**Background**

Cell laboratories compare four samples under an inverted microscope, whose objective looks up from below. Separate dishes cost stage time and differ in handling. They need one sterile, single-use, four-compartment glass-bottom culture dish with a lid, for the incubator and then the microscope.

**Goals**

- Four samples that cannot mix through walls or floor, each compartment identifiable.
- Per compartment: at least 1.7 cm² of floor, 0.6 cm² of clear glass and 1.3 ml of volume.
- A small fill of 0.1 ml stays over the glass.
- Incubator gas reaches every compartment with the lid on, through openings no higher than 0.5 mm, to limit dust and drying.
- The lid lifts off and goes on one-handed, at any angle, without a catch.
- Dishes stack; an upper dish shifts no more than 1.5 mm from the centre of the dish below.

**Constraints**

- 500,000 a year.
- Stage adapters take a dish 35 mm across, within 0.5 mm, and 10 mm high (nominal). The lowest 5 mm stays free of the lid.
- Closed: at most 45 mm across and 13 mm high.
- Objectives are corrected for cover glass to ISO 8255-1, No. 1.5: 0.160 to 0.190 mm thick, index 1.5255.
- The glass's underside lies at most 0.1 mm above the surface round it, out to 14 mm from the centre, so that the objective can travel. It stays at least 0.1 mm off the bench.
- Handling: 10 N pinch on the wall, 10 N finger on the lid.
- 4 to 40 °C, culture medium inside, brief wipes with 70% ethanol outside. Materials touching the sample are non-cytotoxic (ISO 10993-5).
- The maker is a labware firm with a clean room, thermoforming, machining, plastics moulding, die and laser cutting, dispensing, welding and packing. Suppliers offer glass, films, resins, rubber parts, tooling and sterilisation.

---

**What the brief turns into**

The hard part is the floor. It must seal four liquids from each other, hold a thin glass nearly flush for the objective, and keep that glass off the bench. Forces are small: the 10 N from a hand far exceeds the weight of the closed dish, about 0.036 N. Temperature matters more, because plastic and glass expand differently across a bonded joint.

**Four compartments over one glass**

1. **The divider is moulded with the dish.** A separate cross-shaped insert would need sealing along two 33 mm arms and up four 7 mm ends, about 95 mm of joint. Moulded in one with wall and floor, the divider leaves only its underside across the window to seal: two lines of 20.5 mm.

2. **One glass spans all four compartments.** Four small glasses would each need a land and a clearance gap. Between neighbours that is two 1.5 mm lands and two 0.5 mm gaps, a 4 mm bar. In a 20.5 mm window it leaves about 45 mm² a quarter, short of 60. With one glass the bar is the divider's 1.5 mm foot, and each quarter keeps π × 10.25²/4 − 2 × 0.75 × 10.25 + 0.75² ≈ 68 mm².

3. **The glass goes in from below.** Laid in from above, it would rest on a plastic ledge. Even a 0.6 mm ledge is a lip six times the limit, and the moulded divider would be in the way.

4. **Compartment size follows from the 35 mm wall.** The bore is 33 mm at the floor. Each floor, with its share of glass, is π × 16.5²/4 − 2 × 0.75 × 16.5 + 0.75² ≈ 190 mm². The divider tops out at 8.5 mm, 7.25 mm above the plastic floor. Volume is about 195 mm² × 7.25 mm, plus 69 mm² × 0.8 mm over the glass: 1.47 ml. The divider stops 1.5 mm below the rim, so an overfilled compartment spills into its neighbour before it spills out of the dish.

**Flush for the objective, clear of the bench**

5. **A foot ring separates two conflicting limits.** Without a foot, the glass's height above the floor's underside would also be its height above the bench. It would have to be at least 0.1 mm and at most 0.1 mm, with no tolerance. A ring 0.25 mm high and 32 mm in mean diameter settles this. Its inner edge is at 15.7 mm radius, outside the objective's 14 mm zone.

6. **The recess is 0.3 mm deep.** It takes a 0.1 mm adhesive film and 0.175 mm of glass, so the glass lies 0.025 mm inside the underside and 0.275 mm above the bench.

7. **The step helps to hold the small fill.** From glass to plastic floor is 0.8 mm. Level full, a quarter holds about 0.055 ml; the rest of a 0.1 ml fill must stand domed on the edge.

**A seal that gives**

8. **The film is elastic and of set thickness.** Between a 20 °C cure and 40 °C, the polystyrene outgrows the glass by about 12 mm × 7×10⁻⁵ × 20 = 0.017 mm at the glass's edge. Across a 0.1 mm film that is 17% shear, which a light-cured urethane acrylate of about 3 MPa can follow. Pressed flat on the lands, the film would have no set thickness to shear in. Four seats, 0.1 mm high, therefore carry the glass, one where each arm meets the ring land.

9. **Both lands lie in one plane.** The ring land is 1.75 mm wide under a centred 24 mm glass, and the cross land is 1.5 mm. Together they take about 182 mm² × 0.1 mm = 18 µl. The dose is 20 µl, and the 0.5 mm gutter round the glass can take surplus from the ring land.

**A lid that breathes and carries the next dish**

10. **The lid is loose and stands on three lugs.** A lid flat on the rim would shut off the gas, and a snap fit would need force to open. Three lugs 0.3 mm high stand steady even on an uneven rim and leave about 30 mm² of opening. Gas then passes over the divider through a 1.8 mm gap. The lugs run from 15.8 mm radius into the skirt, so they still cross the rim when the lid sits at the end of its 0.8 mm sideways play.

11. **The skirt flares by 7°.** It is 37.2 mm inside at its edge, which guides it over the 35 mm rim. It ends 7.2 mm above the bench.

12. **A bead locates the next dish.** It is 0.5 mm high, twice the foot ring, so it reaches 0.25 mm past the upper dish's underside. Inside it measures 35.3 mm, round a wall of 34.8 mm.

**Making half a million**

- **Dish: clear medical polystyrene, injection moulded.** The plastic is transparent and accepts surface treatment for cell attachment. The tool parts at the rim. The core forms the compartments and meets the cavity in the four windows; one flat cavity face forms both lands. The inside has 1° of draft and the divider about 1.8° a side. The outside has only 0.6°, so the wall loses just 0.2 mm in diameter towards the foot.
- **Dish gate.** It feeds the floor beneath one divider arm, in a 7 mm break in the foot ring. A 0.1 mm dimple puts the gate face 0.35 mm above the bench, so a short vestige stays clear.
- **Compartment marks.** One to four ticks are sunk 0.1 mm into the dry underside.
- **Lid: the same polystyrene, injection moulded.** Thermoforming controls one face of a sheet, while this lid has working detail on both. Its gate is at the edge, in a break in the bead, out of the light path.
- **Cover glass: a 24 mm disc of cover-glass borosilicate, index 1.5255**, cut from drawn sheet of stock thickness and washed.
- **Bought in:** glass sheet, adhesive, valve-gate nozzles, bags and irradiation.

**Order of assembly**

1. Mould both plastic parts; remove dust and static.
2. Lay the dish upside down and dispense the adhesive as one unbroken ring and cross.
3. Centre the glass with a vacuum cup, press it onto the seats and cure.
4. Inspect the bond; leak-test samples with dyed water.
5. Turn the dish upright, treat the floor and lower the lid on.
6. Bag, seal and irradiate.

**Check against the brief**

- Separation: to be tested. Walls and floor are one moulding; the film is the only joint.
- Identification: met, by the ticks.
- Floor, glass and volume: met as drawn, at about 1.9 cm² between the walls (corner radii included), 0.68 cm² and 1.47 ml, against 1.7, 0.6 and 1.3. Adhesive squeezed past the lands would reduce the clear glass: the 2 µl surplus, 0.1 mm thick, covers 0.2 cm², and all in one quarter would leave 0.48 cm². The dose has to be trimmed to prevent that.
- 0.1 ml over the glass: to be tested. Nearly half stands above the step, and a well-wetted floor may let it spread. If so, the step must grow to about 1.45 mm, to hold 0.1 ml level.
- Gas opening: met, 0.3 mm of the 0.5 mm allowed.
- Lid: met. It lifts with its own weight, about 0.014 N, and has no catch.
- Stacking: met for play, about 1.1 mm against 1.5 mm (0.3 mm in the bead and 0.8 mm in the lid). The bead's hold is shallow and falls on rounded corners, so knocks need testing; the closed height leaves 1.3 mm for a taller bead. A 10 µl drop under the glass may pull with an estimated 0.011 N, close to the weight of the lid below; test for clinging, which a higher foot ring would weaken.
- Adapter: met at nominal, 35.0 × 10.0 mm, with 7.2 mm free below the lid (5 mm needed).
- Closed size: met, 38.8 mm across and 11.7 mm high, within 45 and 13 mm.
- Glass thickness: met, 0.175 mm with stock held within 0.015.
- Glass index: met, 1.5255, by the grade of glass. The commoner borosilicate 3.3, at about 1.47, would miss it by about 0.055.
- Glass height: met for the whole glass tolerance, 0.01 to 0.04 mm inside the underside and at least 0.26 mm off the bench. A recess more than 0.06 mm too deep would break the first limit. Low seats and a warped floor use up the same 0.06 mm, and the moulding isn't yet shown to hold it.
- 10 N handling: to be tested. For the lid as a simply supported plate, with the finger spread over 5 mm radius, (3 × 10)/(2π × 0.9²) × (1.35 ln(17/5) + 1) ≈ 16 MPa, against roughly 40 MPa for polystyrene; three lugs support it less evenly, and a press near the edge between two lugs tips the lid, which more lugs would lessen, though they may rock on an uneven rim. The pinch on the wall is still to be calculated.
- Temperature, ethanol, cytotoxicity and sterility: to be tested on treated, irradiated dishes.
- 500,000 a year: not shown; cavities, cycle and curing time must be worked out.

Three points stay open. The divider's crossing is about 2.5 mm thick at its foot and may sink, thickening the film there; if the dose doesn't fill it, the crossing must be slimmed. A glass set fully off centre leaves 1.25 mm of ring land on one side, so the leak tests must include one. A warmed stage heats the floor across the foot ring's 0.25 mm air gap; the warm-up time needs working out.

design.py (build123d, millimetres) builds the pieces and their assembly, and ends with product, the parts list, where each made piece names the folder of its shop programs. Its other words: bodies: what moves as one, the first standing still; joins: how the copies of a body hold; joints: a tree, each at 0 in the pose drawn; loose: taken away before the rest moves; stops: copies that meet at the end of a range; order: each copy with the way it comes from, and how far; show: about six seconds of the product at work; yearly: how many are made in a year; spec: the ratings, loads, sizes and flows of such a product.

FILE: design.py
"""Four-compartment glass-bottom culture dish, 35 mm, with a vented lid."""
from math import asin, atan2, degrees, radians, tan

from build123d import *


# Dish: wall and foot ring are a "dish 35", for a microscope's stage adapter
DISH_D = 35.0  # at the rim
DISH_H = 10.0
OUTSIDE_DRAFT = 0.6
INSIDE_DRAFT = 1.0
BORE_D = 33.0  # at the floor
FLOOR = 1.0
RIM_WALL = 0.7  # above the divider
RIM_R = 0.25
HEEL_R = 0.15  # wall to underside; small, so that the bead of a lid below catches it
CORNER_R = 0.6  # floor to wall
DIVIDER_H = 8.5  # about 1.5 ml a compartment
DIVIDER_TOP = 1.0
DIVIDER_FOOT = 1.5
BLEND_R = 0.5
WINDOW_D = 20.5
WINDOW_DRAFT = 10.0
RECESS_D = 25.0  # the gutter round the glass takes spare adhesive
RECESS_DEPTH = 0.3  # the glass ends just inside the floor's underside, depth
RING_D = 32.0
RING_W = 0.6
RING_H = 0.25  # keeps the glass off the bench and off the lid below, height
RING_R = 0.15

COMPARTMENTS = 4
FIRST_MARK = 135.0
MARK_AT = 14.0  # radius
TICK_L = 1.8
TICK_W = 0.3
TICK_PITCH = 0.7
TICK_DEPTH = 0.1

# Cover glass: ISO 8255-1, No. 1.5
GLASS_D = 24.0
GLASS_T = 0.175
BOND = 0.1  # film on the ring and cross lands, set by the seats that the glass lies on
SEAT_D = 0.6  # one where each arm meets the ring land, with adhesive all round it

# Lid
LID_D = 38.8  # at the skirt's edge
LID_H = 4.0
LID_TOP = 0.9
SKIRT_WALL = 0.8
SKIRT_FLARE = 7.0
SHOULDER_R = 0.5
CEILING_R = 0.4
BEAD_D = 36.0  # the next dish of a stack stands inside it
BEAD_W = 0.7
BEAD_H = 0.5  # twice the foot ring, to reach that dish's wall
BEAD_R = 0.2
LUGS = 3
LUG_W = 0.9
LUG_FROM = 15.8  # radius of a lug's inner end
VENT = 0.3  # the lugs' height

# Gates: each lies in the gap of the ring or the bead
GATE_GAP = 7.0
DISH_GATE = (-RING_D / 2, 0)  # under an arm of the divider, the thickest wall
DISH_GATE_D = 0.9
DIMPLE_D = 1.6  # the gate's face is its floor, so a vestige stays clear of the bench
DIMPLE_DEPTH = 0.1
LID_GATE = (0, -18.05)
LID_GATE_D = BEAD_W
PIP_DRAFT = 3.0
DETAIL_DRAFT = 10.0

HEEL_D = DISH_D - 2 * (DISH_H - RING_H) * tan(radians(OUTSIDE_DRAFT))
FLOOR_Z = RING_H + FLOOR
LAND_Z = RING_H + RECESS_DEPTH
GLASS_Z = LAND_Z - BOND - GLASS_T
CEILING = LID_H - LID_TOP
LID_Z = DISH_H + VENT - CEILING
LID_LIFT = 10.0
STANDING = (Align.CENTER, Align.CENTER, Align.MIN)


def lean(height, angle):
    """How far a face at this angle to the upright moves over this height."""
    return height * tan(radians(angle))


def open_ring(diameter, width, gate):
    """A narrow ring with round ends, open at the gate."""
    half_gap = degrees(asin((GATE_GAP + width) / diameter))
    start = degrees(atan2(gate[1], gate[0])) + half_gap
    with BuildSketch(mode=Mode.PRIVATE) as ring:
        with BuildLine(mode=Mode.PRIVATE):
            path = CenterArc((0, 0), diameter / 2, start, 360 - 2 * half_gap)
        SlotArc(path, width)
    return ring.sketch


def make_dish():
    ledge_r = BORE_D / 2 + lean(DIVIDER_H - FLOOR_Z, INSIDE_DRAFT)
    mouth_r = DISH_D / 2 - RIM_WALL
    with BuildPart() as dish:
        # Wall and floor, with the recess for the glass
        with BuildSketch(Plane.XZ) as section:
            Polygon((RECESS_D / 2 + lean(RECESS_DEPTH, DETAIL_DRAFT), RING_H), (HEEL_D / 2, RING_H),
                    (DISH_D / 2, DISH_H), (mouth_r, DISH_H),
                    (mouth_r - lean(DISH_H - DIVIDER_H, INSIDE_DRAFT), DIVIDER_H), (ledge_r, DIVIDER_H),
                    (BORE_D / 2, FLOOR_Z), (WINDOW_D / 2 + lean(FLOOR_Z - LAND_Z, WINDOW_DRAFT), FLOOR_Z),
                    (WINDOW_D / 2, LAND_Z), (RECESS_D / 2, LAND_Z), align=None)
            fillet(section.vertices().group_by(Axis.Y)[-1], RIM_R)
            fillet(section.vertices().sort_by_distance((HEEL_D / 2, RING_H))[0], HEEL_R)
            fillet(section.vertices().sort_by_distance((BORE_D / 2, FLOOR_Z))[0], CORNER_R)
        revolve(axis=Axis.Z)
        # Divider: it bridges the window, and its underside is the cross land
        for plane in (Plane.XZ, Plane.YZ):
            with BuildSketch(plane):
                Polygon((-DIVIDER_FOOT / 2, LAND_Z), (DIVIDER_FOOT / 2, LAND_Z),
                        (DIVIDER_TOP / 2, DIVIDER_H), (-DIVIDER_TOP / 2, DIVIDER_H), align=None)
            extrude(amount=mouth_r, both=True)
        # Blends where the arms meet each other and the wall; these run on round the corner and along the floor
        upright = [e for e in dish.edges() if abs(e.bounding_box().max.Z - DIVIDER_H) < 0.01
                   and e.bounding_box().size.Z > DIVIDER_H / 2
                   and min(abs(e.center().X), abs(e.center().Y)) > DIVIDER_TOP / 2]
        fillet(upright, BLEND_R)
        # Foot ring
        extrude(Pos(0, 0, RING_H) * open_ring(RING_D, RING_W, DISH_GATE), RING_H, dir=(0, 0, -1), taper=DETAIL_DRAFT)
        fillet(dish.edges().group_by(Axis.Z)[0], RING_R)
        # Seats for the glass
        with Locations((0, 0, LAND_Z - BOND)), PolarLocations((WINDOW_D + GLASS_D) / 4, COMPARTMENTS):
            Cone(SEAT_D / 2, SEAT_D / 2 + lean(BOND, DETAIL_DRAFT), BOND, align=STANDING)
        # Marks, in the dry side of the floor
        with BuildSketch(Plane.XY.offset(RING_H)):
            for k in range(COMPARTMENTS):
                with PolarLocations(MARK_AT, 1, FIRST_MARK - k * 360 / COMPARTMENTS), \
                        GridLocations(0, TICK_PITCH, 1, k + 1):
                    SlotOverall(TICK_L, TICK_W)
        extrude(amount=TICK_DEPTH, taper=DETAIL_DRAFT, mode=Mode.SUBTRACT)
        # Dimple for the gate
        with Locations((*DISH_GATE, RING_H)):
            Cone(DIMPLE_D / 2, DIMPLE_D / 2 - lean(DIMPLE_DEPTH, DETAIL_DRAFT), DIMPLE_DEPTH, align=STANDING,
                 mode=Mode.SUBTRACT)
    return dish.part


def make_cover_glass():
    with BuildPart() as glass:
        with BuildSketch():
            Circle(GLASS_D / 2)
        extrude(amount=GLASS_T)
    return glass.part


def make_lid():
    mouth_r = LID_D / 2 - SKIRT_WALL
    with BuildPart() as lid:
        # Top and flaring skirt
        with BuildSketch(Plane.XZ) as section:
            Polygon((mouth_r, 0), (LID_D / 2, 0), (LID_D / 2 - lean(LID_H, SKIRT_FLARE), LID_H), (0, LID_H),
                    (0, CEILING), (mouth_r - lean(CEILING, SKIRT_FLARE), CEILING), align=None)
            fillet(section.vertices().group_by(Axis.Y)[0], RIM_R)
            fillet(section.vertices().sort_by_distance((mouth_r, CEILING))[0], CEILING_R)
            fillet(section.vertices().sort_by_distance((LID_D / 2, LID_H))[0], SHOULDER_R)
        revolve(axis=Axis.Z)
        # Stacking bead
        extrude(Pos(0, 0, LID_H) * open_ring(BEAD_D, BEAD_W, LID_GATE), BEAD_H, dir=(0, 0, 1), taper=DETAIL_DRAFT)
        fillet(lid.edges().group_by(Axis.Z)[-1], BEAD_R)
        # Vent lugs: they run out into the skirt and land on the dish's rim
        with BuildSketch(Plane.XY.offset(CEILING)):
            with PolarLocations((LUG_FROM + mouth_r) / 2, LUGS, start_angle=-90):
                SlotOverall(mouth_r - LUG_FROM, LUG_W)
        extrude(amount=-VENT, taper=DETAIL_DRAFT)
        # Gate pip, level with the bead
        with Locations((*LID_GATE, LID_H)):
            Cone(LID_GATE_D / 2 + lean(BEAD_H, PIP_DRAFT), LID_GATE_D / 2, BEAD_H, align=STANDING)
    return lid.part


if __name__ == "__main__":
    assembly = Compound(children=[
        Location((0, 0, 0)) * make_dish(),  # Dish-1
        Location((0, 0, GLASS_Z)) * make_cover_glass(),  # Cover glass-1
        Location((0, 0, LID_Z)) * make_lid(),  # Lid-1
    ])

LID_GRIP = [LID_D / 2 - lean(LID_H / 2, SKIRT_FLARE), 0, LID_Z + LID_H / 2]
LID_MIDDLE = [0, 0, LID_Z + LID_H]
WALL_GRIP = [DISH_D / 2 - lean(DISH_H - LID_Z / 2, OUTSIDE_DRAFT), 0, LID_Z / 2]
HANDLING_N = 10.0  # a firm pinch, or a finger on the lid
LID_N = 0.014  # the lid's weight
CLOSED_N = 0.036  # the closed dish's weight, dry
LID_TURN_NMM = 0.1  # the lugs' friction on the rim

product = {
    "name": "Four-compartment glass-bottom dish, 35 mm",
    "yearly": 500000,
    "pieces": {
        "Dish": {"folder": "dish", "material": "PS medical", "finish": "clear"},
        "Cover glass": {"folder": "cover_glass", "material": "borosilicate glass, index 1.5255", "finish": "clear"},
        "Lid": {"folder": "lid", "material": "PS medical", "finish": "clear"},
    },
    "bodies": {"dish": ["Dish-1", "Cover glass-1"], "lid": ["Lid-1"]},
    # Adhesive: light-cured urethane acrylate, non-cytotoxic (ISO 10993-5) and elastic (about 3 MPa), so that the
    # film takes the unequal expansion; 20 ul laid as one ring and cross
    "joins": [["Cover glass-1", "Dish-1", "glue"]],
    # The lid turns all round; its 0.8 of sideways play is no joint
    "joints": [{"name": "lid", "type": "turn-slide", "on": "dish", "moves": "lid", "at": [0, 0, DISH_H],
                "axis": [0, 0, 1], "range": [0, LID_LIFT], "loose": True}],
    "stops": [{"joint": "lid.slide", "at": 0, "between": ["Lid-1", "Dish-1"]}],  # the lugs on the rim
    "order": [
        {"put": ["Dish-1"]},
        {"put": ["Cover glass-1"], "from": [0, 0, -1], "travel": 5},
        {"put": ["Lid-1"], "from": [0, 0, 1], "travel": LID_LIFT},
    ],
    "show": [
        {"move": {"lid.slide": LID_LIFT}, "seconds": 2},
        {"move": {"lid.turn": 120}, "seconds": 2},
        {"move": {"lid.slide": 0}, "seconds": 2},
    ],
    "spec": {
        "size": [LID_D, LID_D, LID_Z + LID_H + BEAD_H],
        "mates": [["Dish-1", "dish 35"]],
        "wetted": ["Dish-1", "Cover glass-1"],  # and the edge of the adhesive, which is no piece
        "meets": ["water", "ethanol"],  # culture medium inside, a wipe with 70% ethanol outside
        "range_c": [4, 40],
        "loads": [{"on": "Dish-1", "newtons": HANDLING_N, "way": [-1, 0, 0], "at": WALL_GRIP},
                  {"on": "Lid-1", "newtons": HANDLING_N, "way": [-1, 0, 0], "at": LID_GRIP},
                  {"on": "Lid-1", "newtons": HANDLING_N, "way": [0, 0, -1], "at": LID_MIDDLE}],
        "acts": [
            {"act": "lift", "mate": "bench", "from": 0, "to": 30, "grip": "Dish-1", "at": WALL_GRIP,
             "by": ["weight"], "curve": [[0, CLOSED_N], [30, CLOSED_N]], "source": "worked"},
            {"act": "lift lid off", "joint": "lid.slide", "from": 0, "to": LID_LIFT, "grip": "Lid-1", "at": LID_GRIP,
             "hold": "Dish-1", "by": ["weight"], "curve": [[0, LID_N], [LID_LIFT, LID_N]], "source": "worked"},
            {"act": "lower lid on", "joint": "lid.slide", "from": LID_LIFT, "to": 0, "grip": "Lid-1", "at": LID_GRIP,
             "hold": "Dish-1", "by": ["weight"], "curve": [[LID_LIFT, -LID_N], [0, -LID_N]], "source": "worked"},
            {"act": "turn lid", "joint": "lid.turn", "from": 0, "to": 180, "grip": "Lid-1", "at": LID_MIDDLE,
             "hold": "Dish-1", "by": [["Lid-1", "Dish-1"]], "curve": [[0, LID_TURN_NMM], [180, LID_TURN_NMM]],
             "source": "worked"},
            {"act": "set down in the stage adapter", "mate": "stage adapter", "from": 30, "to": 0, "grip": "Dish-1",
             "at": WALL_GRIP, "by": ["weight"], "curve": [[30, -CLOSED_N], [0, -CLOSED_N]], "source": "worked"},
        ],
    },
}
